Beginners and older children want to fly a camera around a room or a calm garden, watch the live picture on the controller's screen and keep the recording. They need a small ready-to-fly camera quadcopter with a fixed forward camera. It will be sold as a cheap product, and it carries nothing beyond its own camera.

The owner keeps it in a flat box, ready to fly. Battery and memory card are changed by hand, without tools. New pilots hit walls, so the blades need protection. The aircraft should be visible from either side at dusk. The controller, its screen and the charger already exist, and the quadcopter must work with them.

| Need | Target or limit |
|---|---|
| Yearly volume | 50,000 |
| Space in the box, ready to fly | 180 × 180 × 40 mm |
| Flying mass | 80 g at most |
| Hover on one charge | 0.11 h |
| Mean power in a hover | 16 W at most |
| Full thrust | at least 1.3 times the weight |
| Charger | 3.7 V, BT2.0 plug with pins at 2.0 mm pitch |
| Control link | 2.4 GHz, 100 m in the open |
| Live picture | 5.8 GHz analogue, 100 m in the open |
| Recording | 720 lines on a microSD card |
| Bump into a flat wall at 1 m/s | no lasting damage, no blade contact |
| Blocked propeller | power cut within 0.2 s |
| Power switch off | all motors dead |

# The design

**What 80 g asks of each rotor**

I expect 70 g, so each rotor hovers at 0.070 × 9.81 / 4 = 0.17 N. The structure is sized for 0.37 N per rotor, the most thrust a full cell could give. The other load is a wall at 1 m/s: ½ × 0.07 × 1² = 0.035 J to absorb.

**Filling a flat box without folding**

| Choice | Taken | Weighed against it | Why the other loses |
|---|---|---|---|
| Arms | fixed | folding | 160 × 158 mm already fits the box; folding adds four pivots and leads that flex |
| Drive | propeller on the motor shaft | smaller motor with gears | the direct motor should hover within its rated current (1.45 A estimated, 1.6 A rated; to be measured); gears add pieces at every rotor |
| Propeller | 66 mm | 55 mm | speed rises as 1/diameter², so full thrust needs 1.5 × 1.44 + 1.8 × 0.46 = 3.0 V, all that a sagging cell gives |
| | | 77 mm, which the box would still allow | current rises with diameter, from 1.45 to 1.7 A; the motor is rated at 1.6 A |
| Frame | two identical side mouldings | four arms on the belly shell | a broken arm would cost the whole shell |

The motors stand 82 mm apart lengthways and 80 mm across, which leaves at least 14 mm between the propeller discs. The discs just overlap the body's corners, nearly 5 mm above them.

**Four motors, all alike**

Each rotor has a brushed coreless motor, 8.5 × 20 mm, with 0.77 mN m/A and 0.46 ohm. Its own bushes carry the 1 mm shaft.

- Hover: an estimated 14,800 rpm and 1.45 A. That is 1.1 mN m, and 1.2 V of back-EMF + 0.7 V of resistance = 1.9 V.
- Full thrust: an estimated 18,500 rpm and 2.2 A. That needs 1.5 + 1.0 = 2.5 V, which a cell sagging to 3 V still supplies.
- Thrust reserve: (18,500 / 14,800)² = 1.56 times the weight.

Full thrust is for short bursts, since 2.2 A is above the rating. The controller so far limits only the current; it must also limit the time. At 80 g even the hover would take about 1.66 A, so mass matters more than the limit suggests. Diagonal pairs turn the same way. Dimples mark the clockwise propellers and their motor bosses.

**From the shaft to the opposite arm**

The can is pressed up against a shoulder in the side frame, so thrust goes straight into the moulding. The L-shaped arm is 5.3 × 6.2 mm. With the motor 33 mm to the side of its root, thrust twists it by 0.37 × 33 = 12 N mm. The lead channel leaves an open section, which is weak in twist. I therefore make the walls 1.65 mm, 1.35 mm beside the channel's cover, and the roof 1.7 mm; the twist stays under 1° (shear modulus 0.8 GPa). Walls and a roof of 1 mm would give about four times as much.

Each side's two rotors tip their frame by 2 × 0.37 × 22 = 16 N mm. Ribs hook behind the belly shell's rim, and the deck braces the frame above, so the couple is only about 2 N. Four 8 mm screws clamp deck, frames and belly shell together.

**Feet, cooling and bumpers**

In a hover each motor loses 1.45² × 0.46 = 1 W in its winding. A pod closes round the can from below and has three windows for air. The pods are also the feet, and hold the belly 4 mm off the floor. A rubber pad in each keeps the can against its shoulder.

A guard snaps round each motor boss. Its rim lies at least 3 mm outside the blade tips and below them, and two upturned tabs rise past blade height. Met squarely, a flat wall touches the rim 5.9 mm before the blades. The guards are thin to save mass, and this is the design's main weakness. Before release they must become stronger and reach further out, where the box leaves 10 mm at each end, and spring back from 1 m/s against a wall, met squarely and by one guard alone: over 5.9 mm the force peaks at 6 N or more on each of two guards, or about 12 N on one. All four together may gain 3 g at most, which already brings the hover to about 14.8 × (73 / 70)^1.5 = 15.8 W. The model doesn't have this change yet: it still shows the thin guards at their present reach.

**A battery that leaves through the tail**

The 3.7 V, 500 mAh pouch lies low and near the middle, with 0.6 mm above it for swelling. It slides out under the deck when the tail door opens. Its plug joins a 38 mm pigtail outside the body, and the pair is tucked in on top of the cell. The card sits behind the same door.

The flight board lies on the deck. The video board dissipates about 1.6 W, so it goes on top, away from the cell. Air enters through the belly and leaves through the door and the notches in the tail. Four lights on the video board shine through bands along both upper edges. Both aerials sit in the plastic nose.

Two 0.8 mm leads per motor rise inside the pod and run in a channel under the arm to a keyed 5 A plug. The channel is open below, so leads go in with their plugs fitted. Its cover is a light press in the arm but loose at the panel, where a tight fit would wedge the root open.

Pull-down resistors keep the motor transistors from conducting when the power switch is off. A shunt per motor lets the controller cut a blocked rotor after 0.1 s.

**What the pieces are made of**

At 50,000 a year moulds pay for every plastic piece. Body walls are about 1 mm, with draft. ABS gives stiffness; PP serves where a piece has to flex.

| Piece (count) | Material | Process and what it asks |
|---|---|---|
| Top shell, bottom shell, deck (1 each) | ABS | injection moulded; openings run to an edge or along the pull |
| Side frame (2) | ABS | injection moulded; small slides under the guard lugs |
| Pod (4) | ABS | injection moulded; slides for the side windows |
| Wire cover (4) | ABS | injection moulded; flat, so one shape fits both hands |
| Lens bezel (1) | ABS | injection moulded; parted through its axis for the groove |
| Light band (2) | PC | injection moulded; polished face, glued in |
| Battery door (1), guard (4) | PP | injection moulded; spring latch, snap ring |
| Propeller (2 of each hand) | PP | injection moulded |
| Motor pad (4) | natural rubber | pressed in a mould |
| Foam pad (1) | foam | die-cut, self-adhesive |
| Flight and video boards (1 each) | FR4 | etched, placed and reflowed |

Motors, cell, camera, aerials, switch, connectors, card and sixteen 1.4 mm screws are bought.

**Building it and getting back in**

1. Press the motors into the frames; lay in leads and covers; add pads and pods.
2. Fit switch and foam to the belly shell. Lower the frames and deck, and drive the four long screws.
3. Screw down the flight board and plug it up from above. Add the video board with camera and bezel.
4. Lower the top shell with its bands and screw it from below.
5. Fit card, battery and door, then guards and propellers.

One screw frees a pod and gives access to its motor. A guard comes off once its propeller has been pulled.

**Check against the brief**

| Target | Verdict |
|---|---|
| 50,000 a year, cheap | processes suit the volume; not costed |
| 180 × 180 × 40 mm | met: 160 × 158 × 33.4 mm |
| 80 g | 70 g estimated; to be tested |
| 0.11 h hover | not shown: 0.5 Ah × 3.7 V / 16 W = 0.116 h, so 95 % of the charge must be usable at 4.3 A; to be checked on the cell's discharge curve and tested. If it gives less, the cell must grow or the power fall |
| 16 W | 4 A × 3.7 V = 14.8 W estimated, but 15.8 W with 3 g more in the guards, too close to call; to be tested, and mass saved elsewhere if it comes out higher |
| Thrust 1.3 times weight | 1.56 estimated; to be tested |
| 3.7 V, BT2.0 | met: 3.7 V cell, BT2.0 plug with pins at 2.0 mm pitch |
| Both links, 100 m | to be tested |
| Existing controller and screen | not shown: radio protocol and video channels must be matched to theirs, then tried with both |
| 720-line recording | camera and card socket chosen for it; to be tested |
| Wall at 1 m/s | missed: stopping in 5.9 mm takes a mean force of 0.035 / 0.0059 = 6 N, or 3 N on each of two guards; a rim bends for good at about 2.6 N (estimate) |
| Blocked rotor, 0.2 s | set to 0.1 s; to be tested |
| Motors dead when off | pull-downs fitted; to be tested |
| Battery and card by hand | no tools needed; latch force about 4.5 N, to be tested |
| Visible at dusk | lights on both sides; to be tested |

Two electrical points remain. Full thrust draws an estimated 9.3 A, above the battery plug's 9 A continuous rating but inside its 15 A burst rating; the controller's time limit must therefore suit the plug's permitted burst too. The recorder's and transmitter's pin assignments must be checked against data sheets before boards are ordered, and the boost converter, the 1.1 V supply and the radio need proving on a first board.

design.py (build123d, millimetres) builds the pieces and their assembly, and ends with product, the parts list, where each made piece names the folder of its shop programs. Its other words: bodies: what moves as one, the first standing still; joins: how the copies of a body hold; joints: a tree, each at 0 in the pose drawn; cables: drawn only; order: each copy with the way it comes from, and how far; show: about six seconds of the product at work; yearly: how many are made in a year; spec: the ratings, loads, sizes and flows of such a product; turn: leaves its place by turning; drives: what moves each axis; tools: tool points with their payload; balances: it walks, flies, swims or balances. Part 1 of 2:

FILE: design.py
"""Toy camera quadcopter: four direct-drive rotors on L-shaped arms. The nose points to -x, the port side to -y."""
from math import cos, radians, sin, tan

from build123d import *


# Moulding
WALL = 1
DRAFT = 1  # outer walls
FINE_DRAFT = 0.6  # ribs, bosses and deep walls
PLAY = 0.1
GRIP = 0.2  # interference of the camera's ribs and the guard's clip
CONTACT_GRIP = 0.05
LEAD_IN = 0.3
CORNER_R = 0.3  # inside corners

# Rotors: name, side along x, side along y, angle of the blades from +x. Front left and rear right turn clockwise.
MOTOR_X, MOTOR_Y = 41, 40
ROTORS = [("front left", -1, -1, 17), ("front right", -1, 1, 172), ("rear right", 1, 1, 139), ("rear left", 1, -1, 28)]
QUARTERS = [(sx, sy) for _, sx, sy, _ in ROTORS]

# Coreless motor 8.5 x 20
MOTOR_D, MOTOR_L, MOTOR_NOSE_D, CAP_RECESS = 8.5, 20, 3, 0.2
SHAFT_D, SHAFT_OUT = 1, 5
MOTOR_TOP = 23.5
MOTOR_BOTTOM = MOTOR_TOP - MOTOR_L

# Thread-forming screws 1.4
SCREW_D, SCREW_HEAD_D, SCREW_HEAD_H = 1.4, 2.7, 1.16
PILOT_D, CLEAR_D, BOSS_D = 1.1, 1.6, 3.2
SHORT_SCREW, LONG_SCREW = 5, 8
PILOT_SPARE, PILOT_TAPER = 0.7, 0.05  # depth beyond the tip; a drafted pilot's mouth is wider by this much

# Body
BODY_X = 24  # half length
TOP_Y = 14.2  # half width of the arched top
BODY_Y = 18  # half width over the chamfers
CHAMFER_X, CHAMFER_Z = 3.8, 2.9  # how far the chamfers fall back at the ends and on top
BELLY_Z, SEAM_Z, CROWN_Z = 4, 6.8, 25.6
ARCH_R, NOSE_R, CHAMFER_R, BELLY_EDGE = 66, 3, 1.2, 0.6
FLOOR_Z = BELLY_Z + WALL
NOTCH_X, NOTCH_Y, NOTCH_W = 21.3, 4.8, 1.8  # the two notches in the tail edge
ROOM_Y = 12.2  # where the inner chamfers begin
SHELL_SCREW_X, SHELL_SCREW_Y, WELL_D = 15.5, 15.5, 3

# Light bands
BAND_Z = 10.5  # foot of the legs
BAND_DEPTH = 1.45  # measured level; 1 across the chamfer
BAND_PEG_X, BAND_PEG_Y, BAND_PEG_D, BAND_PEG_Z = 5.5, 15.6, 1.6, 21.9
LIGHT_X, LIGHT_Y, LIGHT_L, LIGHT_W = 10, 15.3, 4, 1.6  # windows under the bands

# Camera
LENS_Z, BEZEL_D, BEZEL_OUT = 10.8, 9, 1.1
BEZEL_NECK_D, BEZEL_NECK_L, SADDLE_Z = 8, 1.2, 9
BARREL_D, BARREL_L, BARREL_GRIP = 6, 4.1, 0.08  # M6 lens barrel, drawn without its thread
CAMERA_W, CAMERA_L, CAMERA_RIB = 8, 3.4, 1  # ribs back it, and four crush ribs grip its sides
CAMERA_X = -BODY_X + BEZEL_NECK_L + WALL  # front face of the holder
FLEX_NECK, FLEX_W, FLEX_T, FLEX_R, FLEX_IN = 7, 9.5, 0.2, 1.5, 3  # 18 ways at 0.5 pitch; it leaves the holder's top edge
WHIP_X, WHIP_Y, WHIP_Z, WHIP_D, WHIP_L = -20.2, 10, 17.3, 2.2, 24

# Cell 752536, 38 long with its protection board, and its bay
CELL_L, CELL_W, CELL_T, CELL_TAIL, CELL_TAIL_TOP, CELL_SWELL = 36, 25, 7.5, 2, 5.5, 0.6
PULL_TAB_Y, PULL_TAB_W, PULL_TAB_T, PULL_TAB_H = -7, 8, 0.2, 11  # folded up behind the door; let down, it reaches 10 beyond the tail
FOAM_L, FOAM_W, FOAM_T, FOAM_FITTED = 20, 6, 1.5, 1.1
BAY_Y, BAY_WALL = CELL_W / 2 + 0.5, 1.2
BAY_X = CAMERA_X + CAMERA_L + CAMERA_RIB + PLAY + WALL  # inner face of the front wall
BAY_TOP = FLOOR_Z + CELL_T + CELL_SWELL
CELL_X = BAY_X + FOAM_FITTED
POUCH_END, CELL_END = CELL_X + CELL_L, CELL_X + CELL_L + CELL_TAIL
VENT_PITCH, VENT_W, VENT_L = 5, 1.6, 14  # these bare the cell's underside
# Air for the boards enters under the nose and beside the bay, and leaves by the door, the card's scoop and the notches
INLET_PITCH, INLET_L, SIDE_INLET_Y, SIDE_INLET_L, SIDE_INLET_W = 2.8, 3.4, 15.6, 9.6, 2

# Battery door: its two pegs lie in the ears, a lug under the lintel keeps them there, and a hairpin latches it
EAR_Y, EAR_W, EAR_OUT, EAR_TOP = 14, 2, 2.4, 7.8
DOOR_TOP, DOOR_Y, DOOR_PEG_D = 18.9, 13.5, 1.4
HINGE_X, HINGE_Z = BODY_X + DOOR_PEG_D / 2 + PLAY / 2, FLOOR_Z + DOOR_PEG_D / 2 + PLAY / 2
DOOR_LUG_Y, DOOR_LUG_W, BUFFER_Z, BUFFER_PITCH, BUFFER_L = 2.9, 2, 8.3, 2.4, 22
LATCH_Y, LATCH_W, LATCH_Z, LATCH_T, LATCH_BARB = 9, 6, 14.1, 1, 0.45  # it lets go at about 4.5 N
LATCH_BEND_X, LATCH_BEND_R, LIP_OUT = 20.2, 1.7, 0.3
SCOOP_W, SCOOP_TOP = 10, 20.3  # room for a fingertip at the card

# Slide switch 8.5 x 3.7, pressed between the bay and two fins and backed by a leg of the deck
SWITCH_L, SWITCH_W, SWITCH_H, SWITCH_TRAVEL, SWITCH_PITCH = 8.5, 3.7, 3.5, 2, 2.5
LEVER_L, LEVER_W, LEVER_OUT = 2, 1.5, 3
SWITCH_Z = FLOOR_Z + 0.6  # on a seat; the lever stands 1.4 out of the belly
SWITCH_X = BAY_X - WALL - PLAY - SWITCH_W / 2
SWITCH_Y = CAMERA_W / 2 + 2 * PLAY + WALL + SWITCH_L / 2

# Side frames: a panel and its two arms are one moulding
PANEL_X, PANEL_Z, PANEL_CROWN, PANEL_T, PANEL_R, PANEL_EDGE = 19.2, 5.8, 22, 1.8, 2.2, 1
PANEL_Y = BODY_Y + PANEL_T
ARM_X, ARM_Z, ARM_W, ARM_H = 8, 9.9, 5.3, 6.2
BEND_OUT_R, BEND_IN_R, ARM_EDGE_R = 3.2, 1.5, 0.7
FLARE = [(-0.3, 2.5), (0.5, 1.35), (1.7, 0.5), (3.5, -0.15)]  # distance from the panel, and height over the arm
CHANNEL_W, COVER_W, COVER_T, ARM_ROOF, LEAD_D = 2, 2.6, 1.2, 1.7, 0.8  # thick walls, since the rotor twists the arm
COVER_Y, COVER_X = 17.5, 28  # ends of the wire cover
COVER_GRIP, COVER_EDGE = 0.04, 0.15  # its interference and its lead-in
COVER_TAIL_Y = 24  # up to here it has play, so that it can't wedge the panel open
# Behind each arm two ribs straddle a key of the bottom shell and hook behind its rim; a foot beside them is screwed to a post
ROOT_Y, ROOT_RIB, TOE_Z = BAY_Y + BAY_WALL + PLAY, 1.2, FLOOR_Z + CORNER_R
FRAME_SCREW_X, FRAME_SCREW_Y, FOOT_END = 12.1, 16.1, 13.8
NECK_X, NECK_W, NECK_TOP = 25.3, 9.4, 17.9
STEP_X, LID_X, LID_END, LID_TOP = 33.2, 35.6, 50.5, 19.7
MOTOR_BOSS_D, MOTOR_BOSS_R = 10.7, 1.2
LUG_ANGLES, LUG_SPAN, LUG_OUT, LUG_Z = (135, 315), 24, 0.4, 22.85  # the guard snaps under two lugs
POD_SCREW_X = 30.4
MARK_D, MARK_DEPTH = 1, 0.3  # clockwise propellers and their motor bosses carry dimples
SPIGOT_Z, SEAT_L, CRUSH_RIBS, CRUSH_D, MOTOR_GRIP = 14.5, 2.8, 6, 1, 0.15

# Pods; lengths are measured from the motor's axis, away from the body
POD_W, POD_HEEL, POD_TOE, POD_SLOPE = 11.2, -5.7, 4.5, 14.8
POD_WALL = 1.1
POD_TOP = LID_TOP - WALL
POD_SEAM = [(STEP_X, ARM_Z), (STEP_X + 0.3, NECK_TOP - 1.3), (LID_X + 0.4, POD_TOP)]
WINDOW_AT, WINDOW_L, WINDOW_Z, WINDOW_H = -1.3, 6, 6.5, 9.8
END_WINDOW_W, END_WINDOW_Z, END_WINDOW_H = 5, 5, 9.5
GUSSET_X, GUSSET_END, GUSSET_Z = 27.4, 34.8, 13.9  # they stiffen the tongue and centre it in the neck
PAD_D, PAD_TOP, PAD_SLOT, STUD_AT, STUD_D = 7.6, 3.3, 2.8, 2, 2
PIP_D, PIP_AT, PIP_SQUEEZE = 1.4, 2.6, 0.4  # three pips press with about 3 N

# Guards
GUARD_R, GUARD_CORNER, GUARD_END_ANGLE = 38.2, 30.5, 29.5
RIM_Z, RIM_W, RIM_H = 23.9, 1.6, 1.8
SPOKE_Z, SPOKE_W, SPOKE_H = 21.4, 1.4, 1.5
SPOKE_ROOT_H = 2.4  # the spokes deepen toward the hub
RING_H, RING_GAP = 3, 70  # the hub is a C, open by this angle toward the body
GUARD_TAB_L, GUARD_TAB_TOP, GUARD_TAB_CUT = 9.5, 30.4, 3.3
GUARD_PEG_R, GUARD_PEG_D, GUARD_PEG_Z = 6.8, 2, 17

# Propellers: radius, chord, blade angle, thickness
PROP_D, PROP_Z, PROP_TOP = 66, 27.8, 33.4
HUB_Z, HUB_D, SPINNER_D = 25, 5.4, 4.2
PROP_BORE, PROP_GRIP_L = 0.97, 2  # it grips the shaft's end and comes off at about 35 N
BLADE = [(1.2, 3.8, 30, 1.3), (5, 5.8, 29, 1.2), (10, 7.5, 25, 1.1), (16, 8.1, 20, 1), (22, 7.6, 16, 0.95), (28, 6, 13, 0.9), (PROP_D / 2, 4, 11, 0.8)]
BLADE_EDGE, CAMBER = 0.4, 0.04

# Deck: it roofs the bay, ties the side frames together and carries both boards
DECK_T, DECK_FRONT, DECK_REAR, DECK_RAIL_Y = 1.1, BAY_X - WALL, 9.8, 10.4
DECK_TOP, DECK_KEY_H, REST_D, PIN_D = BAY_TOP + DECK_T, 1.5, 2.2, 1.2

# Boards. The warm video board lies on top, away from the cell. Each sits on rests and two pins, under two screws.
BOARD_T, BOARD_Y, BOARD_EAR_R = 0.8, 13.4, 1.9
FLIGHT_Z, FLIGHT_FRONT, FLIGHT_REAR = 15.4, -17, 8.5
VIDEO_Z, VIDEO_FRONT, VIDEO_REAR = 18.9, -16, 22.3
FLIGHT_SCREWS, VIDEO_SCREWS = [(-3.7, -15.9), (-3.7, 15.9)], [(0, -15.5), (0, 15.5)]
FLIGHT_PINS, FLIGHT_RESTS = [(-15.3, 1.6), (6.8, -2)], [(-15.8, -8.8), (-15.8, 8.8), (7.2, -12.2), (7.2, 12.2)]
VIDEO_PINS, VIDEO_RESTS = [(-14.3, 11.7), (12.5, 11.7)], [(-14.3, -11.7), (12.5, -12.7)]
FLIGHT_NOTCH, VIDEO_NOTCH = (-12.9, 10.3), (20.3, 3.4)  # corners of the cuts for the deck's front posts and for the latch
AERIAL_AT, AERIAL_D, AERIAL_HOLE = (-15.8, -2.4), 0.6, 0.8
AERIAL_WAY = [(0, 0, -1.2), (0, 0, 0.9), (-2, 0, 0.9), (-2, -11, -1.5), (-2, -11, -9.7), (-5, -3.8, -9.7)]  # it hangs in the nose
PIGTAIL_X, PIGTAIL_Y, PIGTAIL_PITCH, PIGTAIL_D, PIGTAIL_HOLE = 7, 5.5, 2.4, 1.3, 1.2

# Connectors. Those that are plugged from above: pitch, width beyond the pins, length behind and before the origin, height, height of the leads
DF61 = (2.2, 2.8, 2.5, 3.3, 2.4, 1.4)
EZMATE = (1.2, 3, 2, 2.5, 1.55, 0.9)
# Their places on the boards: x, y and the turn from leads that leave toward +y
MOTOR_SOCKETS = [(-ARM_X if sx < 0 else 3, sy * 9.4, 90 - sy * 90) for sx, sy in QUARTERS]
SWITCH_SOCKET, FLIGHT_LINK, VIDEO_LINK = (-14.3, 7.3, 90), (-14.3, -7, 90), (-13.3, -9.7, 90)
FLEX_SOCKET, COAX_SOCKET = (-11.3, (FLEX_W - FLEX_NECK) / 2, 90), (6.9, 10.8, 90)
FLEX_SOCKET_W, FLEX_SOCKET_H, FLEX_BACK, FLEX_MOUTH, FLEX_Z = 12.1, 2, 1.2, 4.4, 0.8
COAX_D, COAX_Z, COAX_TAIL, UFL_D, UFL_H = 0.8, 1.7, 4, 2, 1.25
# The card's socket hangs under the video board. The card ends 0.4 inside the tail, and a push throws it out by 4.
CARD_X, CARD_Y, CARD_SOCKET_W, CARD_SOCKET_H, CARD_BACK, CARD_MOUTH = 13.65, -4.5, 13.85, 1.68, 7.8, 8.1
CARD_L, CARD_W, CARD_T, CARD_OUT, CARD_ASIDE, CARD_Z = 15, 11, 0.8, 1.6, 0.4, 0.55  # microSD
# The battery's plug is joined to the pigtail's socket outside the body, and the pair goes in lying on the cell
BT2_PITCH, BT2_W, BT2_H, BT2_SOCKET_L, BT2_NOSE, BT2_GRIP_L = 2, 6, 3.3, 7.5, 4.5, 4.5
BATTERY_PAIR = (13, 0.8, FLOOR_Z + CELL_T)

UP = (Align.CENTER, Align.CENTER, Align.MIN)
DOWN = (Align.CENTER, Align.CENTER, Align.MAX)


def lean(height, angle=FINE_DRAFT):
    return height * tan(radians(angle))


def polar(radius, angle):
    return Vector(radius * cos(radians(angle)), radius * sin(radians(angle)))


def outline(plane, points, radius=0):
    with BuildSketch(plane) as face:
        Polygon(*points, align=None)
        if radius:
            fillet(face.vertices(), radius)
    return face.sketch


def rectangles(z, length, width, places, radius=0):
    with BuildSketch(Plane.XY.offset(z)) as faces:
        with Locations(*places):
            RectangleRounded(length, width, radius) if radius else Rectangle(length, width)
    return faces.sketch


def circles(z, diameter, places):
    with BuildSketch(Plane.XY.offset(z)) as faces:
        with Locations(*places):
            Circle(diameter / 2)
    return faces.sketch


def drafted(sketch, height, angle=FINE_DRAFT):
    """A level sketch extruded up or down, narrowing on its way; with a negative angle it widens."""
    pull = Vector(0, 0, 1 if height > 0 else -1)
    prisms = []
    for face in sketch.faces():
        with BuildPart() as prism:
            extrude(face, abs(height), dir=pull)
            draft(prism.faces().filter_by(Plane.XY, reverse=True), Plane(face.center(), z_dir=pull), angle)
        prisms.append(prism.solid())
    return prisms


def all_corners(x, y):
    return [(sx * x, sy * y) for sx, sy in QUARTERS]


def arch(y, half, crown, corner, base=SEAM_Z):
    """The body's section at y: two drafted ends under an arch."""
    foot, head = half - lean(base - SEAM_Z, DRAFT), half - lean(crown + 1 - SEAM_Z, DRAFT)
    with BuildSketch(Plane.XZ.offset(-y)) as section:
        with Locations((0, CROWN_Z - ARCH_R)):
            Circle(ARCH_R - CROWN_Z + crown)
        Polygon((-foot, base), (foot, base), (head, crown + 1), (-head, crown + 1), align=None, mode=Mode.INTERSECT)
        fillet(section.vertices().sort_by(Axis.Y)[-2:], corner)
    return section.sketch


def chamfer_section(y, depth=0, base=SEAM_Z):
    """The section of the chamfer at y, that far under its face."""
    run = (abs(y) - TOP_Y) / (BODY_Y - TOP_Y)
    corner = max(NOSE_R + run * (CHAMFER_R - NOSE_R) - depth / 4, 0.4)
    return arch(y, BODY_X - run * CHAMFER_X - depth, CROWN_Z - run * CHAMFER_Z - depth, corner, base)


def room_sections(grow=0):
    middle = [arch(side * ROOM_Y, BODY_X - WALL + grow, CROWN_Z - WALL + grow, NOSE_R - WALL + grow, SEAM_Z - 1) for side in (-1, 1)]
    return [chamfer_section(-BODY_Y, 2 * BAND_DEPTH - grow, SEAM_Z - 1), *middle, chamfer_section(BODY_Y, 2 * BAND_DEPTH - grow, SEAM_Z - 1)]


def side_strip(inner, outer, base):
    """A strip across the body between two values of y, both leaning inward."""
    tilt = lean(CROWN_Z + 2 - base)
    return outline(Plane.YZ, [(inner, base), (outer, base), (outer - tilt, CROWN_Z + 2), (inner - tilt * (1 if inner > 0 else -1), CROWN_Z + 2)])


def door_opening(grow=0):
    half, top = BAY_Y + grow, DOOR_TOP + grow
    with BuildSketch(Plane.YZ.offset(POUCH_END)) as opening:
        Polygon((-half - lean(top - 5), 5), (half + lean(top - 5), 5), (half, top), (-half, top), align=None)
        with Locations((CARD_Y + CARD_ASIDE, SCOOP_TOP + grow)):
            RectangleRounded(SCOOP_W + 2 * grow, 4, 1, align=(Align.CENTER, Align.MAX))
    return opening.sketch


def lens_opening(grow=0):
    half = BEZEL_NECK_D / 2 + PLAY / 2 + grow
    with BuildSketch(Plane.YZ.offset(CAMERA_X)) as opening:
        Polygon((-half - lean(LENS_Z - 5), 5), (half + lean(LENS_Z - 5), 5), (half, LENS_Z), (-half, LENS_Z), align=None)
        with Locations((0, LENS_Z)):
            Circle(half)
    return opening.sketch


def make_top_shell():
    screws = all_corners(SHELL_SCREW_X, SHELL_SCREW_Y)
    with BuildPart() as shell:
        loft([chamfer_section(y) for y in (-BODY_Y, -TOP_Y, TOP_Y, BODY_Y)], ruled=True)
        with BuildPart(mode=Mode.SUBTRACT) as seats:  # for the light bands
            extrude(side_strip(TOP_Y, BODY_Y + 1, BAND_Z), BODY_X + 1, both=True)
            loft([chamfer_section(y, BAND_DEPTH) for y in (TOP_Y - 1, BODY_Y + 0.5)], ruled=True, mode=Mode.SUBTRACT)
            mirror(seats.part, Plane.XZ)
        with BuildPart(mode=Mode.SUBTRACT):  # the room, round four screw bosses
            loft(room_sections(), ruled=True)
            add(drafted(circles(ARM_Z, BOSS_D, screws), CROWN_Z - ARM_Z, -FINE_DRAFT), mode=Mode.SUBTRACT)
        extrude(side_strip(-BODY_Y + 0.02, BODY_Y - 0.02, SEAM_Z), BODY_X + 1, both=True, mode=Mode.INTERSECT)
        extrude(circles(ARM_Z, PILOT_D, screws), SHORT_SCREW - WALL + PILOT_SPARE, mode=Mode.SUBTRACT)
        extrude(door_opening(), 5, dir=(1, 0, 0), mode=Mode.SUBTRACT)
        extrude(lens_opening(), 5, dir=(-1, 0, 0), mode=Mode.SUBTRACT)
        add(drafted(rectangles(DOOR_TOP - 1, 4, NOTCH_W, [(NOTCH_X + 2, side * NOTCH_Y) for side in (-1, 1)]), 6, -DRAFT), mode=Mode.SUBTRACT)
        extrude(rectangles(DOOR_TOP, LIGHT_L, LIGHT_W, all_corners(LIGHT_X, LIGHT_Y), 0.5), 7, mode=Mode.SUBTRACT)
        extrude(circles(DOOR_TOP, BAND_PEG_D + PLAY, all_corners(BAND_PEG_X, BAND_PEG_Y)), 7, mode=Mode.SUBTRACT)
    return shell.part


def make_light_band():
    with BuildPart() as band:
        loft([chamfer_section(y) for y in (TOP_Y - 1, BODY_Y + 0.5)], ruled=True)
        with BuildPart(mode=Mode.SUBTRACT):
            loft([chamfer_section(y, BAND_DEPTH - 0.02) for y in (TOP_Y - 1, BODY_Y + 0.5)], ruled=True)
            extrude(circles(BAND_PEG_Z, BAND_PEG_D, [(side * BAND_PEG_X, BAND_PEG_Y) for side in (-1, 1)]), 5, mode=Mode.SUBTRACT)
        extrude(side_strip(TOP_Y + PLAY / 2, BODY_Y - PLAY / 2, BAND_Z + PLAY / 2), BODY_X + 1, both=True, mode=Mode.INTERSECT)
    return band.part


def body_plan(z, inset=0):
    x, y, cut = BODY_X - inset, BODY_Y - inset, inset * tan(radians(22.5))
    quarter = [(x, TOP_Y - cut), (BODY_X - CHAMFER_X - cut, y)]
    half = quarter + [(-u, v) for u, v in reversed(quarter)]
    return outline(Plane.XY.offset(z), half + [(-u, -v) for u, v in half])


def make_bottom_shell():
    screws, feet = all_corners(SHELL_SCREW_X, SHELL_SCREW_Y), all_corners(FRAME_SCREW_X, FRAME_SCREW_Y)
    bay_front, bay_end, camera_y = BAY_X - WALL - PLAY, POUCH_END - 1, CAMERA_W / 2 + PLAY
    with BuildPart() as shell:
        add(drafted(body_plan(SEAM_Z), -(SEAM_Z - BELLY_Z), DRAFT))
        chamfer(shell.faces().sort_by(Axis.Z)[0].edges(), BELLY_EDGE)
        ear = [(BODY_X - 1.5, BELLY_Z), (BODY_X + EAR_OUT - BELLY_EDGE, BELLY_Z), (BODY_X + EAR_OUT, BELLY_Z + BELLY_EDGE), (BODY_X + EAR_OUT, EAR_TOP),
               (BODY_X + DOOR_PEG_D + PLAY + LEAD_IN, EAR_TOP), (BODY_X + DOOR_PEG_D + PLAY, EAR_TOP - LEAD_IN), (BODY_X + DOOR_PEG_D + PLAY, FLOOR_Z),
               (BODY_X, FLOOR_Z), (BODY_X, SEAM_Z), (BODY_X - 1.5, SEAM_Z)]
        for side in (-1, 1):
            extrude(outline(Plane.XZ.offset(side * EAR_Y), ear), EAR_W / 2, both=True)
        with BuildPart(mode=Mode.SUBTRACT) as tub:
            add(drafted(body_plan(SEAM_Z, WALL), -(SEAM_Z - FLOOR_Z), DRAFT))
            fillet(tub.faces().sort_by(Axis.Z)[0].edges(), CORNER_R)
        extrude(rectangles(FLOOR_Z, 6, 2 * BAY_Y, [(BODY_X, 0)]), 3, mode=Mode.SUBTRACT)  # the cell's way in
        # cell bay
        with BuildPart():
            add(drafted(rectangles(FLOOR_Z, bay_end - bay_front, 2 * (BAY_Y + BAY_WALL), [((bay_front + bay_end) / 2, 0)]), BAY_TOP - FLOOR_Z))
            with BuildPart(mode=Mode.SUBTRACT) as bay:
                add(drafted(rectangles(FLOOR_Z, 2 * BODY_X, 2 * BAY_Y, [(BAY_X + BODY_X, 0)], 2 * CORNER_R), BAY_TOP, -FINE_DRAFT))
                fillet(bay.faces().sort_by(Axis.Z)[0].edges(), CORNER_R)
            add(drafted(rectangles(ARM_Z, 10, 3, all_corners(FOOT_END + 5, BAY_Y + 0.5)), 4, -FINE_DRAFT), mode=Mode.SUBTRACT)  # low beside the top shell's bosses
        # for each arm a post, and a key that closes the slot under its leads
        post_x, key_w = ARM_X + COVER_W / 2 + ROOT_RIB + PLAY, COVER_W - PLAY
        add(drafted(rectangles(FLOOR_Z, SHELL_SCREW_X - post_x, BODY_Y - ROOT_Y + 0.4, all_corners((SHELL_SCREW_X + post_x) / 2, (BODY_Y + ROOT_Y) / 2 - 0.35)), ARM_Z - FLOOR_Z))
        add(drafted(circles(ARM_Z, PILOT_D + PILOT_TAPER, feet), -(LONG_SCREW - (DECK_TOP - ARM_Z) + PILOT_SPARE)), mode=Mode.SUBTRACT)
        with BuildPart() as keys:
            add(drafted(rectangles(FLOOR_Z, key_w, PANEL_Y - ROOT_Y + 0.5, all_corners(ARM_X, (PANEL_Y + ROOT_Y - 0.5) / 2)), ARM_Z - FLOOR_Z))
            chamfer(keys.edges().group_by(Axis.Z)[-1].filter_by(Axis.Y), LEAD_IN)
            under = [(BODY_Y - WALL / 2, BELLY_Z), (BODY_Y - WALL / 2, PANEL_Z), (PANEL_Y - PANEL_EDGE, PANEL_Z), (PANEL_Y + PLAY, SEAM_Z + PLAY), (PANEL_Y + PLAY, BELLY_Z)]
            for side in (-1, 1):
                extrude(outline(Plane.YZ, [(side * y, z) for y, z in under]), BODY_X, both=True, mode=Mode.SUBTRACT)
        # screw wells, each with a lug that centres the top shell
        well_w = 2 * (SHELL_SCREW_Y - BAY_Y - PLAY)
        add(drafted(rectangles(FLOOR_Z, well_w + 0.2, well_w, screws, 1.8), ARM_Z - FLOOR_Z))
        with Locations(*[Location((sx * (SHELL_SCREW_X + 0.7), sy * (SHELL_SCREW_Y - 0.7), FLOOR_Z), sy * (90 - sx * 45)) for sx, sy in QUARTERS]):
            Box(2.9, 1.2, 2.9, align=(Align.MIN, Align.CENTER, Align.MIN))
        add(drafted(circles(ARM_Z - WALL, WELL_D, screws), -ARM_Z, -FINE_DRAFT), mode=Mode.SUBTRACT)
        extrude(circles(ARM_Z, CLEAR_D, screws), -2, mode=Mode.SUBTRACT)
        # camera pocket, with cradles for the whip aerial and a saddle for the bezel
        front, back = CAMERA_X + 2 * PLAY, BAY_X - WALL / 2
        with BuildPart():
            add(drafted(rectangles(FLOOR_Z, back - front, WALL + 2 * PLAY, [((front + back) / 2, side * (camera_y + WALL / 2)) for side in (-1, 1)]), WHIP_Z - 0.4 - FLOOR_Z))
            add(drafted(rectangles(BAY_TOP, 4, 2 * CAMERA_W, [(CAMERA_X + CAMERA_L + 2, 0)]), 5, -FINE_DRAFT), mode=Mode.SUBTRACT)
            with Locations(Location((WHIP_X, 0, WHIP_Z), (90, 0, 0))):
                Cylinder(WHIP_D / 2 + 0.02, WHIP_L, mode=Mode.SUBTRACT)
        extrude(rectangles(FLOOR_Z, back - front, WALL, [((front + back) / 2, side * 2) for side in (-1, 1)]), LENS_Z - CAMERA_W / 2 - FLOOR_Z)
        add(drafted(rectangles(FLOOR_Z, back - CAMERA_X - CAMERA_L, WALL + PLAY, [((back + CAMERA_X + CAMERA_L) / 2, side * 2) for side in (-1, 1)]), BAY_TOP - FLOOR_Z))
        extrude(rectangles(FLOOR_Z, BEZEL_NECK_L + WALL / 2, 2 * WALL, [(CAMERA_X - (BEZEL_NECK_L + WALL / 2) / 2, side * CAMERA_W / 2) for side in (-1, 1)]), SEAM_Z - FLOOR_Z)
        extrude(rectangles(SEAM_Z, WALL, WALL, [(CAMERA_X - WALL / 2, side * CAMERA_W / 2) for side in (-1, 1)]), WALL)  # before its lower corners
        crush_r, crush_h = CRUSH_D / 2, LENS_Z + 1.5 - FLOOR_Z
        with Locations((CAMERA_X + CAMERA_L / 2, 0, FLOOR_Z + crush_h)), GridLocations(CAMERA_L / 2, CAMERA_W - GRIP + CRUSH_D + PLAY / 2, 2, 2):
            Cone(crush_r + lean(crush_h), crush_r, crush_h, align=DOWN)
            Cone(crush_r, crush_r / 2, 0.6, align=UP)  # lead-in
        with BuildPart():
            extrude(rectangles(SEAM_Z, WALL, BEZEL_NECK_D, [(WALL / 2 - BODY_X, 0)]), SADDLE_Z - SEAM_Z)
            with Locations(Location((-BODY_X, 0, LENS_Z), (0, 90, 0))):
                Cylinder(BEZEL_NECK_D / 2, 4, mode=Mode.SUBTRACT)
        # switch pocket: a seat, a stop at its end and two fins that press it against the bay
        extrude(rectangles(FLOOR_Z, SWITCH_W + 1, SWITCH_L + 0.6, [(SWITCH_X, SWITCH_Y)], 0.5), SWITCH_Z - FLOOR_Z)
        extrude(rectangles(FLOOR_Z, 2.4, WALL + 0.5, [(SWITCH_X + 1.4, SWITCH_Y + (SWITCH_L + WALL) / 2)]), 2.9)
        add(drafted(rectangles(SWITCH_Z, SWITCH_W, SWITCH_L + PLAY, [(SWITCH_X, SWITCH_Y)]), CELL_T + 1, -FINE_DRAFT), mode=Mode.SUBTRACT)
        nose, heel, top = SWITCH_X - SWITCH_W / 2 + GRIP / 2, WALL + 2 * PLAY - BODY_X, FLOOR_Z + 2.9
        fin = [(WALL / 2 - BODY_X, FLOOR_Z), (nose, FLOOR_Z), (nose, top - 0.5), (nose - LEAD_IN, top), (heel, top), (heel, SEAM_Z), (WALL / 2 - BODY_X, SEAM_Z)]
        for side in (-1, 1):
            extrude(outline(Plane.XZ.offset(side * 2 - SWITCH_Y), fin), WALL / 2, both=True)
        # openings in the floor: switch lever, air inlets, vents
        extrude(rectangles(SWITCH_Z, LEVER_W + 1, LEVER_L + SWITCH_TRAVEL + 1, [(SWITCH_X, SWITCH_Y)], 0.4), -2, mode=Mode.SUBTRACT)
        extrude(rectangles(FLOOR_Z, INLET_L, VENT_W, [(SWITCH_X - 0.5, k * INLET_PITCH - SWITCH_Y) for k in (-1, 0, 1)], 0.7), -2, mode=Mode.SUBTRACT)
        extrude(rectangles(FLOOR_Z, SIDE_INLET_L, SIDE_INLET_W, [(0, side * SIDE_INLET_Y) for side in (-1, 1)], 0.7), -2, mode=Mode.SUBTRACT)
        extrude(rectangles(FLOOR_Z, VENT_W, VENT_L, [(k * VENT_PITCH, 0) for k in range(-2, 3)], 0.7), -2, mode=Mode.SUBTRACT)
    return shell.part


def make_deck():
    ear, key, wall = ARM_X + COVER_W / 2 + ROOT_RIB - 0.3, ARM_X - COVER_W / 2 - ROOT_RIB - PLAY, BAY_Y + BAY_WALL
    key_y, leg_x = wall + WALL + PLAY, DECK_FRONT - PLAY - WALL / 2
    side = [(DECK_FRONT, BOARD_Y), (-FOOT_END, BOARD_Y), (-FOOT_END, BODY_Y), (-ear, BODY_Y), (-ear, wall + 0.3),
            (ear, wall + 0.3), (ear, BODY_Y), (FOOT_END, BODY_Y), (FOOT_END, DECK_RAIL_Y), (DECK_REAR + 1, DECK_RAIL_Y), (DECK_REAR, DECK_RAIL_Y - 1)]
    with BuildPart() as deck:
        extrude(outline(Plane.XY.offset(BAY_TOP), side + [(x, -y) for x, y in side[::-1]], 0.4), DECK_T, dir=(0, 0, 1))
        chamfer(deck.edges().group_by(Axis.Z)[0], LEAD_IN)  # leads it between the panels, and the cell under it
        extrude(circles(BAY_TOP, CLEAR_D, all_corners(FRAME_SCREW_X, FRAME_SCREW_Y)), DECK_T, mode=Mode.SUBTRACT)
        # keys between the frames' ribs, and the leg behind the switch
        with BuildPart() as keys:
            extrude(rectangles(DECK_TOP, 2 * key, WALL + PLAY, [(0, hand * (wall + key_y) / 2) for hand in (-1, 1)], 0.4), -(DECK_T + DECK_KEY_H))
            chamfer(keys.edges().group_by(Axis.Z)[0], LEAD_IN)
        with BuildSketch(Plane.XY.offset(DECK_TOP), mode=Mode.PRIVATE) as leg:
            with Locations((leg_x - PLAY, SWITCH_Y)):
                Rectangle(ROOT_RIB, SWITCH_L - 2)
            with Locations((leg_x, SWITCH_Y + SWITCH_PITCH / 2)):
                Rectangle(SWITCH_W - WALL, ROOT_RIB, align=(Align.MAX, Align.CENTER))
        add(drafted(leg.sketch, SWITCH_Z + SWITCH_H - DECK_TOP))
        extrude(rectangles(BAY_TOP, 2 * WALL, SWITCH_L - 2, [(DECK_FRONT + 0.4, SWITCH_Y)]), DECK_T)
        # bosses, rests and pins for the boards
        for flight, video in zip(FLIGHT_SCREWS, VIDEO_SCREWS):
            with BuildSketch(Plane.XY.offset(BAY_TOP)):
                SlotArc(Edge.make_line(flight, video), BOSS_D)
            extrude(amount=FLIGHT_Z - BAY_TOP)
        extrude(circles(BAY_TOP, BOSS_D, FLIGHT_SCREWS), FLIGHT_Z + BOARD_T - SHORT_SCREW - PLAY - BAY_TOP)
        extrude(circles(FLIGHT_Z, PILOT_D, FLIGHT_SCREWS), -SHORT_SCREW, mode=Mode.SUBTRACT)
        add(drafted(circles(FLIGHT_Z, BOSS_D, VIDEO_SCREWS), VIDEO_Z - FLIGHT_Z))
        add(drafted(circles(VIDEO_Z, PILOT_D + PILOT_TAPER, VIDEO_SCREWS), -(SHORT_SCREW - BOARD_T + PILOT_SPARE)), mode=Mode.SUBTRACT)
        for z, rests, pins in ((FLIGHT_Z, FLIGHT_RESTS, FLIGHT_PINS), (VIDEO_Z, VIDEO_RESTS, VIDEO_PINS)):
            add(drafted(circles(DECK_TOP, REST_D, rests + pins), z - DECK_TOP))
            with Locations(*[(x, y, z + BOARD_T) for x, y in pins]):
                Cylinder(PIN_D / 2, BOARD_T, align=DOWN)
                Cone(PIN_D / 2, PIN_D / 2 - LEAD_IN, LEAD_IN, align=UP)
        # a comb grips the pigtail behind its solder joints
        teeth = [(DECK_REAR - 0.6, PIGTAIL_Y + k * PIGTAIL_PITCH) for k in (-1, 0, 1)]
        add(drafted(rectangles(DECK_TOP, WALL + PLAY, PIGTAIL_PITCH - PIGTAIL_D + PLAY, teeth), VIDEO_Z - 0.7 - DECK_TOP))
    return deck.part


def make_lens_bezel():
    bore, neck, rim = (BARREL_D - BARREL_GRIP) / 2, BEZEL_NECK_D / 2, BEZEL_D / 2
    back = -BEZEL_NECK_L - WALL
    with BuildPart() as bezel:
        revolve(outline(Plane.XZ, [(bore + LEAD_IN, back), (rim, back), (rim, -BEZEL_NECK_L), (neck, -BEZEL_NECK_L), (neck, 0), (rim, 0), (rim, 0.3),
                                   (rim - 0.6, BEZEL_OUT), (bore, BEZEL_OUT), (bore, back + LEAD_IN)]), Axis.Z)
    return bezel.part


def latch_plan():
    """The latch narrows with its draft, away from the door."""
    side = [(BODY_X - 7, LATCH_W / 2 - lean(7, DRAFT)), (BODY_X, LATCH_W / 2), (BODY_X + 2, LATCH_W / 2)]
    return outline(Plane.XY, [(x, LATCH_Y - y) for x, y in side] + [(x, LATCH_Y + y) for x, y in side[::-1]])


def make_battery_door():
    top, waist, shoulder = DOOR_TOP - PLAY, EAR_Y - EAR_W / 2 - PLAY, EAR_TOP + DOOR_PEG_D
    face, catch, inner = BODY_X + WALL, BODY_X - WALL - 0.3, LATCH_BEND_R - LATCH_T
    bend = Vector(LATCH_BEND_X, LATCH_Z + LATCH_BEND_R + PLAY)  # centre of the latch's hairpin
    with BuildPart() as door:
        with BuildSketch(Plane.YZ.offset(BODY_X)) as plate:
            side = [(waist, HINGE_Z), (waist, shoulder), (DOOR_Y, shoulder + 0.6), (DOOR_Y, top)]
            Polygon(*side, *[(-y, z) for y, z in side[::-1]], align=None)
            fillet(plate.vertices().group_by(Axis.Y)[-1], 0.5)
            with Locations((LATCH_Y, LATCH_Z + LATCH_T)):
                Rectangle(LATCH_W + 1.4, DOOR_TOP, align=(Align.CENTER, Align.MIN), mode=Mode.SUBTRACT)
            with Locations((-4, BAY_TOP + 1.2)), GridLocations(3, 0, 5, 1):
                RectangleRounded(1.4, 4.5, 0.6, mode=Mode.SUBTRACT)  # vents, over the cell
        extrude(amount=WALL)
        with BuildPart() as pegs:
            with Locations(Location((HINGE_X, 0, HINGE_Z), (90, 0, 0))):
                Cylinder(DOOR_PEG_D / 2, 2 * EAR_Y + EAR_W)
            chamfer(pegs.edges().filter_by(GeomType.CIRCLE), 0.2)
        with BuildSketch(Plane.YZ.offset(BODY_X)):  # buffers across the cell's whole end
            with Locations((0, BUFFER_Z)), GridLocations(0, BUFFER_PITCH, 1, 2):
                Rectangle(BUFFER_L, WALL)
        extrude(amount=CELL_END - BODY_X)
        with BuildSketch(Plane.YZ.offset(BODY_X)):  # lug under the lintel
            with Locations((DOOR_LUG_Y, top)):
                Rectangle(DOOR_LUG_W, WALL + 0.5, align=(Align.CENTER, Align.MAX))
        extrude(amount=-WALL - 0.2, taper=5)
        with BuildPart():  # hairpin latch; its lip lies between two shoulders of the plate
            with BuildSketch(Plane.XZ.offset(-LATCH_Y)):
                with BuildLine():
                    Polyline(bend + (0, -LATCH_BEND_R), (BODY_X, LATCH_Z), (face, LATCH_Z), (face, LATCH_Z + LATCH_T), bend + (0, -inner))
                    ThreePointArc(bend + (0, -inner), bend + (-inner, 0), bend + polar(inner, 110))
                    Polyline(bend + polar(inner, 110), (catch, top - LATCH_T - 0.25), (face + LIP_OUT, top - LATCH_T), (face + LIP_OUT, top), (catch, top), (catch, DOOR_TOP + LATCH_BARB),
                             (catch - 0.4, DOOR_TOP + LATCH_BARB), (catch - 1.2, top - 0.6), bend + polar(LATCH_BEND_R, 110))
                    ThreePointArc(bend + polar(LATCH_BEND_R, 110), bend + (-LATCH_BEND_R, 0), bend + (0, -LATCH_BEND_R))
                make_face()
            extrude(amount=LATCH_W, both=True)
            extrude(latch_plan(), CROWN_Z, mode=Mode.INTERSECT)
    return door.part


def elbow(z, width, start, end):
    """The plan of an arm, of its channel or of its cover, from y = start to x = end."""
    half, inset = width / 2, (ARM_W - width) / 2
    outer, inner = (ARM_X - half, MOTOR_Y + half), (ARM_X + half, MOTOR_Y - half)
    with BuildSketch(Plane.XY.offset(z)) as plan:
        Polygon((outer[0], start), (inner[0], start), inner, (end, inner[1]), (end, outer[1]), outer, align=None)
        fillet(plan.vertices().sort_by_distance(outer)[0], BEND_OUT_R - inset)
        fillet(plan.vertices().sort_by_distance(inner)[0], BEND_IN_R + inset)
    return plan.sketch


def flare_section(out, grow):
    half, top = ARM_W / 2 + grow, ARM_H + grow
    with BuildSketch(Plane((ARM_X, PANEL_Y + out, ARM_Z), x_dir=(1, 0, 0), z_dir=(0, -1, 0))) as section:
        Polygon((-half, 0), (half, 0), (half - lean(top, DRAFT), top), (-half + lean(top, DRAFT), top), align=None)
        fillet(section.vertices().group_by(Axis.Y)[-1], ARM_EDGE_R + max(grow, 0) / 2)
    return section.sketch


def head_plan(z, end, inset=0, radius=0):
    """The plan of the neck, which widens into the pod's lid."""
    neck, lid = NECK_W / 2 - inset, POD_W / 2 + 0.2 - inset
    side = [(NECK_X + inset, neck), (STEP_X - 0.4, lid), (end, lid)]
    with BuildSketch(Plane.XY.offset(z)) as plan:
        Polygon(*[(x, MOTOR_Y - y) for x, y in side], *[(x, MOTOR_Y + y) for x, y in reversed(side)], align=None)
        if radius:
            fillet(plan.vertices().group_by(Axis.X)[0] + plan.vertices().group_by(Axis.X)[-1], radius)
    return plan.sketch


def wire_channel():
    """The way of the leads through the rear arm and the panel, with a ledge for its cover."""
    with BuildPart() as channel:
        add(drafted(elbow(ARM_Z, CHANNEL_W, ROOT_Y - 1, NECK_X + 2), ARM_H - ARM_ROOF))
        fillet(channel.faces().sort_by(Axis.Z)[-1].edges().filter_by(lambda e: e.center().Y > ROOT_Y and e.center().X < NECK_X + 1), CORNER_R)
        extrude(elbow(ARM_Z, COVER_W, ROOT_Y - 1, NECK_X + 2), COVER_T)
    return channel.part


def rear_arm():
    """The rear right arm with its root, still without the wire channel."""
    motor, screw = [(MOTOR_X, MOTOR_Y)], [(POD_SCREW_X, MOTOR_Y)]
    across, in_panel = Plane.XZ.offset(-MOTOR_Y), BODY_Y + PANEL_T / 3
    with BuildPart() as arm:
        add(drafted(elbow(ARM_Z, ARM_W, in_panel - PLAY, NECK_X + 0.5), ARM_H))
        roof = arm.faces().sort_by(Axis.Z)[-1]
        fillet(roof.edges().filter_by(lambda e: e.center().Y > PANEL_Y and e.center().X < NECK_X), ARM_EDGE_R)
        loft([flare_section(*row) for row in FLARE])
        with BuildPart() as head:  # neck, step and the pod's lid
            add(drafted(head_plan(ARM_Z, LID_END, radius=1), LID_TOP - ARM_Z + 1))
            extrude(outline(across, [(NECK_X - 1, ARM_Z), (LID_END + 1, ARM_Z), (LID_END + 1, LID_TOP), (LID_X, LID_TOP), (STEP_X + 0.2, NECK_TOP), (NECK_X - 1, NECK_TOP)]), POD_W, both=True, mode=Mode.INTERSECT)
            fillet(head.edges().filter_by(lambda e: e.bounding_box().min.Z > NECK_TOP - 0.01), 0.5)
            extrude(outline(across, [*POD_SEAM[::-1], (STEP_X, ARM_Z - 1), (LID_END + 1, ARM_Z - 1), (LID_END + 1, POD_TOP)]), POD_W, both=True, mode=Mode.SUBTRACT)
            with BuildPart(mode=Mode.SUBTRACT) as hollow:
                add(drafted(head_plan(ARM_Z, LID_X, WALL + PLAY, 2 * CORNER_R), NECK_TOP - WALL - ARM_Z))
                fillet(hollow.faces().sort_by(Axis.Z)[-1].edges(), CORNER_R)
        rib_y = POD_W / 2 - POD_WALL + PLAY - WALL / 2  # ribs that enter the pod and stiffen the lid
        with BuildPart():
            add(drafted(rectangles(SPIGOT_Z, 4.8, WALL, [(STEP_X + 1, MOTOR_Y + side * (rib_y - PLAY / 2)) for side in (-1, 1)]), POD_TOP - SPIGOT_Z + 0.2, -FINE_DRAFT))
            extrude(outline(across, [(NECK_X, NECK_TOP - 0.5), (STEP_X + 0.6, NECK_TOP - 0.5), (LID_X + 0.2, LID_TOP - 0.5), (NECK_X, LID_TOP)]), POD_W, both=True, mode=Mode.SUBTRACT)
        extrude(rectangles(POD_TOP, 3.6, WALL, [(MOTOR_X + 5.6, MOTOR_Y + side * rib_y) for side in (-1, 1)]), -1.8)
        add(drafted(circles(ARM_Z, BOSS_D, screw), NECK_TOP - ARM_Z - WALL / 2, -FINE_DRAFT))
        extrude(circles(ARM_Z, PILOT_D, screw), NECK_TOP - WALL - ARM_Z, mode=Mode.SUBTRACT)  # cored to the roof
        # motor boss: the guard's seat outside, the can's seat and shoulder inside
        with BuildPart() as boss:
            seat_top = LID_TOP + RING_H - 0.2
            extrude(circles(POD_TOP, MOTOR_BOSS_D, motor), seat_top - POD_TOP)
            add(drafted(circles(seat_top, MOTOR_BOSS_D, motor), MOTOR_TOP + WALL - seat_top, 5))
            fillet(boss.faces().sort_by(Axis.Z)[-1].edges(), MOTOR_BOSS_R)
        radial, spindle = across.shift_origin((MOTOR_X, MOTOR_Y, 0)), Axis((MOTOR_X, MOTOR_Y, 0), (0, 0, 1))
        bore, seat, nose = (MOTOR_D + PLAY) / 2, MOTOR_BOSS_D / 2, MOTOR_NOSE_D / 2 + 0.5
        rib_top = MOTOR_TOP - CORNER_R
        lug = outline(radial, [(seat - 0.5, LUG_Z), (seat + LUG_OUT, LUG_Z), (seat + LUG_OUT, LUG_Z + 0.25), (seat - 0.5, LUG_Z + 1.35)])
        for angle in LUG_ANGLES:
            revolve(lug.rotate(spindle, angle - LUG_SPAN / 2), spindle, LUG_SPAN)
        revolve(outline(radial, [(0, POD_TOP), (bore + LEAD_IN, POD_TOP), (bore + 0.02, POD_TOP + LEAD_IN), (bore, rib_top - SEAT_L), (bore, rib_top), (bore - CORNER_R, MOTOR_TOP),
                                 (nose, MOTOR_TOP), (nose, MOTOR_TOP + 2), (0, MOTOR_TOP + 2)]), spindle, mode=Mode.SUBTRACT)
        with Locations((MOTOR_X, MOTOR_Y, rib_top - SEAT_L + 0.6)), PolarLocations((MOTOR_D - MOTOR_GRIP + CRUSH_D) / 2, CRUSH_RIBS):
            Cylinder(CRUSH_D / 2, SEAT_L - 0.3, align=UP)
            Cone(CRUSH_D / 4, CRUSH_D / 2, 0.6, align=DOWN)  # lead-in
        extrude(circles(POD_TOP - 1, GUARD_PEG_D + PLAY, [(MOTOR_X + GUARD_PEG_R, MOTOR_Y)]), WALL + 2, mode=Mode.SUBTRACT)
        # root: a foot for the screw, and two ribs whose toes stand behind the bottom shell's rim
        half, rim = COVER_W / 2 + ROOT_RIB, BODY_Y - WALL - PLAY / 2
        add(drafted(rectangles(ARM_Z, FOOT_END - ARM_X + half, in_panel - ROOT_Y, [((FOOT_END + ARM_X - half) / 2, (ROOT_Y + in_panel) / 2)]), BAY_TOP - ARM_Z))
        extrude(circles(ARM_Z, CLEAR_D, [(FRAME_SCREW_X, FRAME_SCREW_Y)]), BAY_TOP - ARM_Z, mode=Mode.SUBTRACT)
        with BuildPart() as toes:
            add(drafted(rectangles(ARM_Z, 2 * half, in_panel - ROOT_Y, [(ARM_X, (ROOT_Y + in_panel) / 2)]), TOE_Z - ARM_Z))
            chamfer(toes.edges().group_by(Axis.Z)[0].sort_by(Axis.Y)[0], LEAD_IN)
            groove = [(rim - LEAD_IN, TOE_Z), (rim, TOE_Z + LEAD_IN), (rim, SEAM_Z + PLAY), (PANEL_Y, SEAM_Z + PLAY), (PANEL_Y, TOE_Z)]
            extrude(outline(Plane.YZ.offset(ARM_X), groove), ARM_W, both=True, mode=Mode.SUBTRACT)
    return arm.part

def make_side_frame():
    """The right frame; turned about, the left one. Its faces lean away from the arms' underside."""
    up, down = lean(CROWN_Z - ARM_Z), lean(ARM_Z - BELLY_Z)
    with BuildPart() as frame:
        with BuildSketch(Plane.XZ.offset(-BODY_Y)) as panel:
            with Locations((0, CROWN_Z - ARCH_R)):
                Circle(ARCH_R - CROWN_Z + PANEL_CROWN)
            end = [(PANEL_X + lean(ARM_Z - PANEL_Z), PANEL_Z), (PANEL_X - up, CROWN_Z)]
            Polygon(*end, *[(-x, z) for x, z in end[::-1]], align=None, mode=Mode.INTERSECT)
            fillet(panel.vertices(), PANEL_R)
        extrude(amount=-PANEL_T)
        draft(frame.faces().sort_by(Axis.Y)[-1], Plane.XY.offset(ARM_Z), FINE_DRAFT)
        fillet(frame.faces().sort_by(Axis.Y)[-1].edges(), PANEL_EDGE)
        with BuildPart(mode=Mode.INTERSECT):
            extrude(outline(Plane.YZ, [(BODY_Y + down, BELLY_Z), (PANEL_Y - down, BELLY_Z), (PANEL_Y + up, CROWN_Z), (BODY_Y + up, CROWN_Z), (BODY_Y, ARM_Z)]), BODY_X, both=True)
            extrude(outline(Plane.XZ, [(down - PANEL_X, BELLY_Z), (PANEL_X - down, BELLY_Z), (PANEL_X + up, CROWN_Z), (-PANEL_X - up, CROWN_Z)]), -BODY_X, mode=Mode.INTERSECT)
        arm = rear_arm()
        add([arm, mirror(arm, Plane.YZ, mode=Mode.PRIVATE)])
        with BuildPart(mode=Mode.SUBTRACT) as ways:  # open below, so that the leads are laid in with their plugs on
            add(wire_channel())
            add(drafted(rectangles(ARM_Z, COVER_W, 2 * (PANEL_Y - ROOT_Y), [(ARM_X, BODY_Y)]), -ARM_Z, -FINE_DRAFT))
            mirror(ways.part, Plane.YZ)
        extrude(circles(MOTOR_TOP + WALL, MARK_D, [(MOTOR_X - 3, MOTOR_Y)]), -MARK_DEPTH, mode=Mode.SUBTRACT)
    return frame.part


def make_wire_cover():
    """Flat, so that one piece serves both hands. It is a light press in the arm, and the bottom shell's key and the pod's tongue trap its ends."""
    with BuildPart() as cover:
        extrude(elbow(0, COVER_W + COVER_GRIP, COVER_TAIL_Y, COVER_X), COVER_T / 2, both=True)
        chamfer(cover.edges().filter_by(Plane.XY), COVER_EDGE)
        with BuildPart() as tail:
            with Locations((ARM_X, COVER_Y + PLAY, 0)):
                Box(COVER_W - PLAY, COVER_TAIL_Y - COVER_Y + WALL, COVER_T, align=(Align.CENTER, Align.MIN, Align.CENTER))
            chamfer(tail.edges().filter_by(Plane.XY), COVER_EDGE)
    return cover.part


def pod_section(inset):
    """The pod seen from its end; it widens upward."""
    half = POD_W / 2 - inset
    return outline(Plane.YZ, [(-half, 0), (half, 0), (half + lean(LID_TOP), LID_TOP), (-half - lean(LID_TOP), LID_TOP)])


def make_pod():
    step, neck, wall, tongue_z = STEP_X - MOTOR_X, NECK_X - MOTOR_X, POD_WALL, ARM_Z - POD_WALL
    heel = lambda z: POD_HEEL + (step - POD_HEEL) * z / tongue_z
    toe = lambda z: POD_TOE + lean(z, POD_SLOPE)
    with BuildPart() as pod:
        extrude(outline(Plane.XZ, [(POD_HEEL, 0), (POD_TOE, 0), (toe(POD_TOP), POD_TOP), (heel(POD_TOP), POD_TOP)]), POD_W, both=True)
        extrude(pod_section(0), 20, both=True, mode=Mode.INTERSECT)
        fillet(pod.edges().filter_by(lambda e: e.center().Z < POD_TOP - 1), 0.5)
        seam = [(x - MOTOR_X, z) for x, z in POD_SEAM]
        extrude(outline(Plane.XZ, [(neck, ARM_Z), *seam, (seam[-1][0], LID_TOP), (neck, LID_TOP)]), POD_W, both=True, mode=Mode.SUBTRACT)
        with BuildPart():  # the tongue that closes the neck
            extrude(head_plan(tongue_z, STEP_X + 1.4, 0.15, 0.8).moved(Location((-MOTOR_X, -MOTOR_Y))), wall)
        with BuildPart(mode=Mode.SUBTRACT) as room:
            extrude(outline(Plane.XZ, [(heel(wall) + wall, wall), (toe(wall) - wall, wall), (toe(LID_TOP) - wall, LID_TOP), (neck, LID_TOP), (neck, ARM_Z), (heel(ARM_Z) + wall, ARM_Z)]), POD_W, both=True)
            extrude(pod_section(wall), 20, both=True, mode=Mode.INTERSECT)
            fillet(room.edges().filter_by(lambda e: e.bounding_box().min.Z < 2 * wall), CORNER_R)
        tip, end, knee = GUSSET_X - MOTOR_X, GUSSET_END - MOTOR_X, step - 0.4
        wide, narrow = POD_W / 2 - wall + PLAY, NECK_W / 2 - wall + PLAY / 2
        with BuildPart() as gussets:
            plan = [(tip, narrow - wall), (knee, wide - wall), (end, wide - wall), (end, wide), (knee, wide), (tip, narrow)]
            add(drafted(outline(Plane.XY.offset(tongue_z), plan), GUSSET_Z - tongue_z))
            extrude(outline(Plane.XZ, [(tip - 1, ARM_Z - 0.5), (step + 0.5, ARM_Z - 0.5), (step + 0.5, GUSSET_Z), (knee, GUSSET_Z), (tip - 1, ARM_Z)]), POD_W, both=True, mode=Mode.INTERSECT)
            mirror(gussets.part, Plane.XZ)
        with BuildPart():  # their roots in the corners
            at_seam = step + (seam[1][0] - step) * (GUSSET_Z - ARM_Z) / (seam[1][1] - ARM_Z)
            extrude(outline(Plane.XZ, [(step, ARM_Z), (end + 0.1, WINDOW_Z - 2), (end, GUSSET_Z), (at_seam, GUSSET_Z)]), POD_W / 2 - wall / 2, both=True)
            extrude(pod_section(2 * wall + PLAY), 20, both=True, mode=Mode.SUBTRACT)
        add(drafted(rectangles(wall, 1.2, 0.8, [(0, side * (MOTOR_D / 2 + 0.38)) for side in (-1, 1)]), WINDOW_Z - wall - 0.3))  # ribs that steady the can
        with BuildSketch(Plane.XZ):
            with Locations((WINDOW_AT, WINDOW_Z + WINDOW_H / 2)):
                RectangleRounded(WINDOW_L, WINDOW_H, 0.6)
        extrude(amount=POD_W, both=True, mode=Mode.SUBTRACT)
        half, window_top = END_WINDOW_W / 2, END_WINDOW_Z + END_WINDOW_H
        extrude(outline(Plane.YZ.offset(3), [(-half, END_WINDOW_Z), (half, END_WINDOW_Z), (half + lean(END_WINDOW_H), window_top), (-half - lean(END_WINDOW_H), window_top)], 0.5), 8, dir=(1, 0, 0), mode=Mode.SUBTRACT)
        extrude(circles(tongue_z, CLEAR_D, [(POD_SCREW_X - MOTOR_X, 0)]), wall, mode=Mode.SUBTRACT)
        extrude(circles(0, STUD_D + PLAY, [(STUD_AT, 0)]), wall, mode=Mode.SUBTRACT)
    return pod.part


def make_motor_pad():
    """Presses the can against its shoulder; the leads turn in its slot."""
    with BuildPart() as pad:
        with BuildSketch(Plane.XY.offset(POD_WALL)):
            Circle(PAD_D / 2)
            with Locations((0.7 - PAD_D / 2, 0)):
                RectangleRounded(PAD_D, PAD_SLOT, 0.6, mode=Mode.SUBTRACT)
            with Locations((PAD_D - 0.35, 0)):
                Rectangle(PAD_D, PAD_D, mode=Mode.SUBTRACT)  # flat against the pod's end wall
        extrude(amount=PAD_TOP - POD_WALL)
        with Locations((0, 0, PAD_TOP)), PolarLocations(PIP_AT, 3):
            Cylinder(PIP_D / 2, MOTOR_BOTTOM + CAP_RECESS + PIP_SQUEEZE - PAD_TOP, align=UP)
        extrude(circles(0, STUD_D, [(STUD_AT, 0)]), POD_WALL)
    return pad.part


def make_guard():
    angles = (-GUARD_END_ANGLE, 0, 90, 90 + GUARD_END_ANGLE)
    tips = [polar(GUARD_R, angle) for angle in angles]
    corners = [*tips[:2], Vector(GUARD_CORNER, GUARD_CORNER), *tips[2:]]
    ring_r = MOTOR_BOSS_D / 2 + WALL
    with BuildPart() as guard:
        with BuildSketch(Plane.XY.offset(RIM_Z)):
            with BuildLine():
                FilletPolyline(*corners, radius=RIM_W)
                offset(amount=RIM_W / 2, side=Side.BOTH)
            make_face()
        extrude(amount=RIM_H / 2, both=True)
        fillet(guard.edges().group_by(Axis.Z)[0] + guard.edges().group_by(Axis.Z)[-1], 0.6)
        with BuildSketch(Plane.XY.offset(LID_TOP)):
            Circle(ring_r)
            Polygon((0, 0), polar(10, 225 - RING_GAP / 2), polar(10, 225 + RING_GAP / 2), align=None, mode=Mode.SUBTRACT)
        extrude(amount=RING_H)
        for angle in angles:
            root, tip = polar(ring_r - 0.7, angle) + (0, 0, SPOKE_Z), polar(GUARD_R - 0.1, angle) + (0, 0, RIM_Z)
            for station, height in ((root, SPOKE_ROOT_H), (tip, SPOKE_H)):
                with BuildSketch(Plane(station, x_dir=polar(1, angle + 90), z_dir=tip - root)):
                    RectangleRounded(SPOKE_W, height, 0.5)
            loft(ruled=True)
        for end, toward in ((tips[0], tips[1]), (tips[3], tips[2])):  # upturned tabs
            along, outward = (toward - end).normalized(), (toward + end).normalized()
            foot, height = RIM_Z - RIM_H / 2 - PLAY, GUARD_TAB_TOP - RIM_Z
            with BuildPart():
                with BuildSketch(Plane(end + (0, 0, RIM_Z), x_dir=along, z_dir=along.cross(Vector(0, 0, 1)))) as tab:
                    Polygon((-0.9, foot - RIM_Z), (GUARD_TAB_L - 0.8, foot - RIM_Z), (GUARD_TAB_L - 0.8, 0.3), (GUARD_TAB_L - 1.1, height), (GUARD_TAB_CUT - 0.9, height), (-0.9, 1.2), align=None)
                    fillet(tab.vertices().group_by(Axis.Y)[-1], 1)
                extrude(amount=RIM_W, both=True)
                thick = RIM_W / 2 + PLAY / 2
                across = Plane(end + (0, 0, RIM_Z), x_dir=outward, z_dir=outward.cross(Vector(0, 0, 1)))
                extrude(outline(across, [(-thick, -2), (thick + 0.2, -2), (thick + 0.2, 0.5), (thick + 0.1, height + 1), (0.1, height + 1), (-thick, 0.5)]), 12, both=True, mode=Mode.INTERSECT)
        pegs = [polar(GUARD_PEG_R, angle) for angle in (0, 90)]  # one enters the pod's lid, the other stands beside the pod
        add(drafted(circles(SPOKE_Z, GUARD_PEG_D, pegs), GUARD_PEG_Z - SPOKE_Z, DRAFT))
        extrude(circles(SPOKE_Z, GUARD_PEG_D, pegs), LID_TOP + RING_H + PLAY - SPOKE_Z)
        bore = (MOTOR_BOSS_D - GRIP) / 2
        revolve(outline(Plane.XZ, [(0, LID_TOP), (bore + LEAD_IN, LID_TOP), (bore, LID_TOP + LEAD_IN), (bore, RIM_Z), (0, RIM_Z)]), Axis.Z, mode=Mode.SUBTRACT)
    return guard.part


def blade_section(radius, chord, angle, thickness):
    """A cambered section with a land at both edges; its leading edge is the higher one, toward +y."""
    point = lambda u, lift: Vector(radius, u * chord / 2 * cos(radians(angle)), PROP_Z + u * chord / 2 * sin(radians(angle)) + lift)
    top, under = ([point(-1, side * BLADE_EDGE / 2), point(0.1, CAMBER * chord + side * thickness / 2), point(1, side * BLADE_EDGE / 2)] for side in (1, -1))
    with BuildLine() as edge:
        Spline(*top)
        Line(top[-1], under[-1])
        Spline(*under[::-1])
        Line(under[0], top[0])
    return Face(edge.wire())


def make_propeller_ccw():
    hub, spinner = HUB_D / 2, SPINNER_D / 2
    with BuildPart() as blade:
        loft([blade_section(*row) for row in BLADE])
    with BuildPart() as propeller:
        with BuildSketch(Plane.XZ):
            with BuildLine():
                dome = PROP_TOP - spinner
                Polyline((0, PROP_TOP), (0, HUB_Z), (hub - 0.3, HUB_Z), (hub, HUB_Z + 0.3), (hub, PROP_Z), (hub - 0.1, PROP_Z + 1.5), (spinner + 0.1, PROP_Z + 2.1), (spinner, dome))
                RadiusArc((spinner, dome), (0, PROP_TOP), -spinner)
            make_face()
        revolve(axis=Axis.Z)
        with PolarLocations(0, 2):
            add(blade.part)
        bore, guide, end = PROP_BORE / 2, (SHAFT_D + PLAY / 2) / 2, MOTOR_TOP + SHAFT_OUT  # pressed on the 1 mm shaft until it bottoms
        revolve(outline(Plane.XZ, [(0, HUB_Z), (guide + LEAD_IN, HUB_Z), (guide, HUB_Z + LEAD_IN), (guide, end - PROP_GRIP_L - 0.2), (bore, end - PROP_GRIP_L), (bore, end), (0, end)]), Axis.Z, mode=Mode.SUBTRACT)
    return propeller.part


def make_propeller_cw():
    with BuildPart() as propeller:
        add(mirror(make_propeller_ccw(), Plane.XZ, mode=Mode.PRIVATE))
        with Locations((0, 0, HUB_Z)), PolarLocations(0.3 * HUB_D, 2):
            Cylinder(MARK_D / 2, MARK_DEPTH, align=UP, mode=Mode.SUBTRACT)
    return propeller.part


def board_plan(corners, screws, pins):
    """A board's outline, with an ear for each screw and a hole for each of the deck's pins."""
    with BuildSketch() as plan:
        Polygon(*corners, align=None)
        with Locations((screws[0][0], 0)):
            SlotCenterToCenter(screws[1][1] - screws[0][1], 2 * BOARD_EAR_R, rotation=90)
        fillet(plan.vertices().filter_by(lambda v: abs(v.Y) < BOARD_Y + PLAY), 0.5)
        with Locations(*screws):
            Circle(CLEAR_D / 2, mode=Mode.SUBTRACT)
        with Locations(*pins):
            Circle((PIN_D + PLAY) / 2, mode=Mode.SUBTRACT)
    return plan.sketch
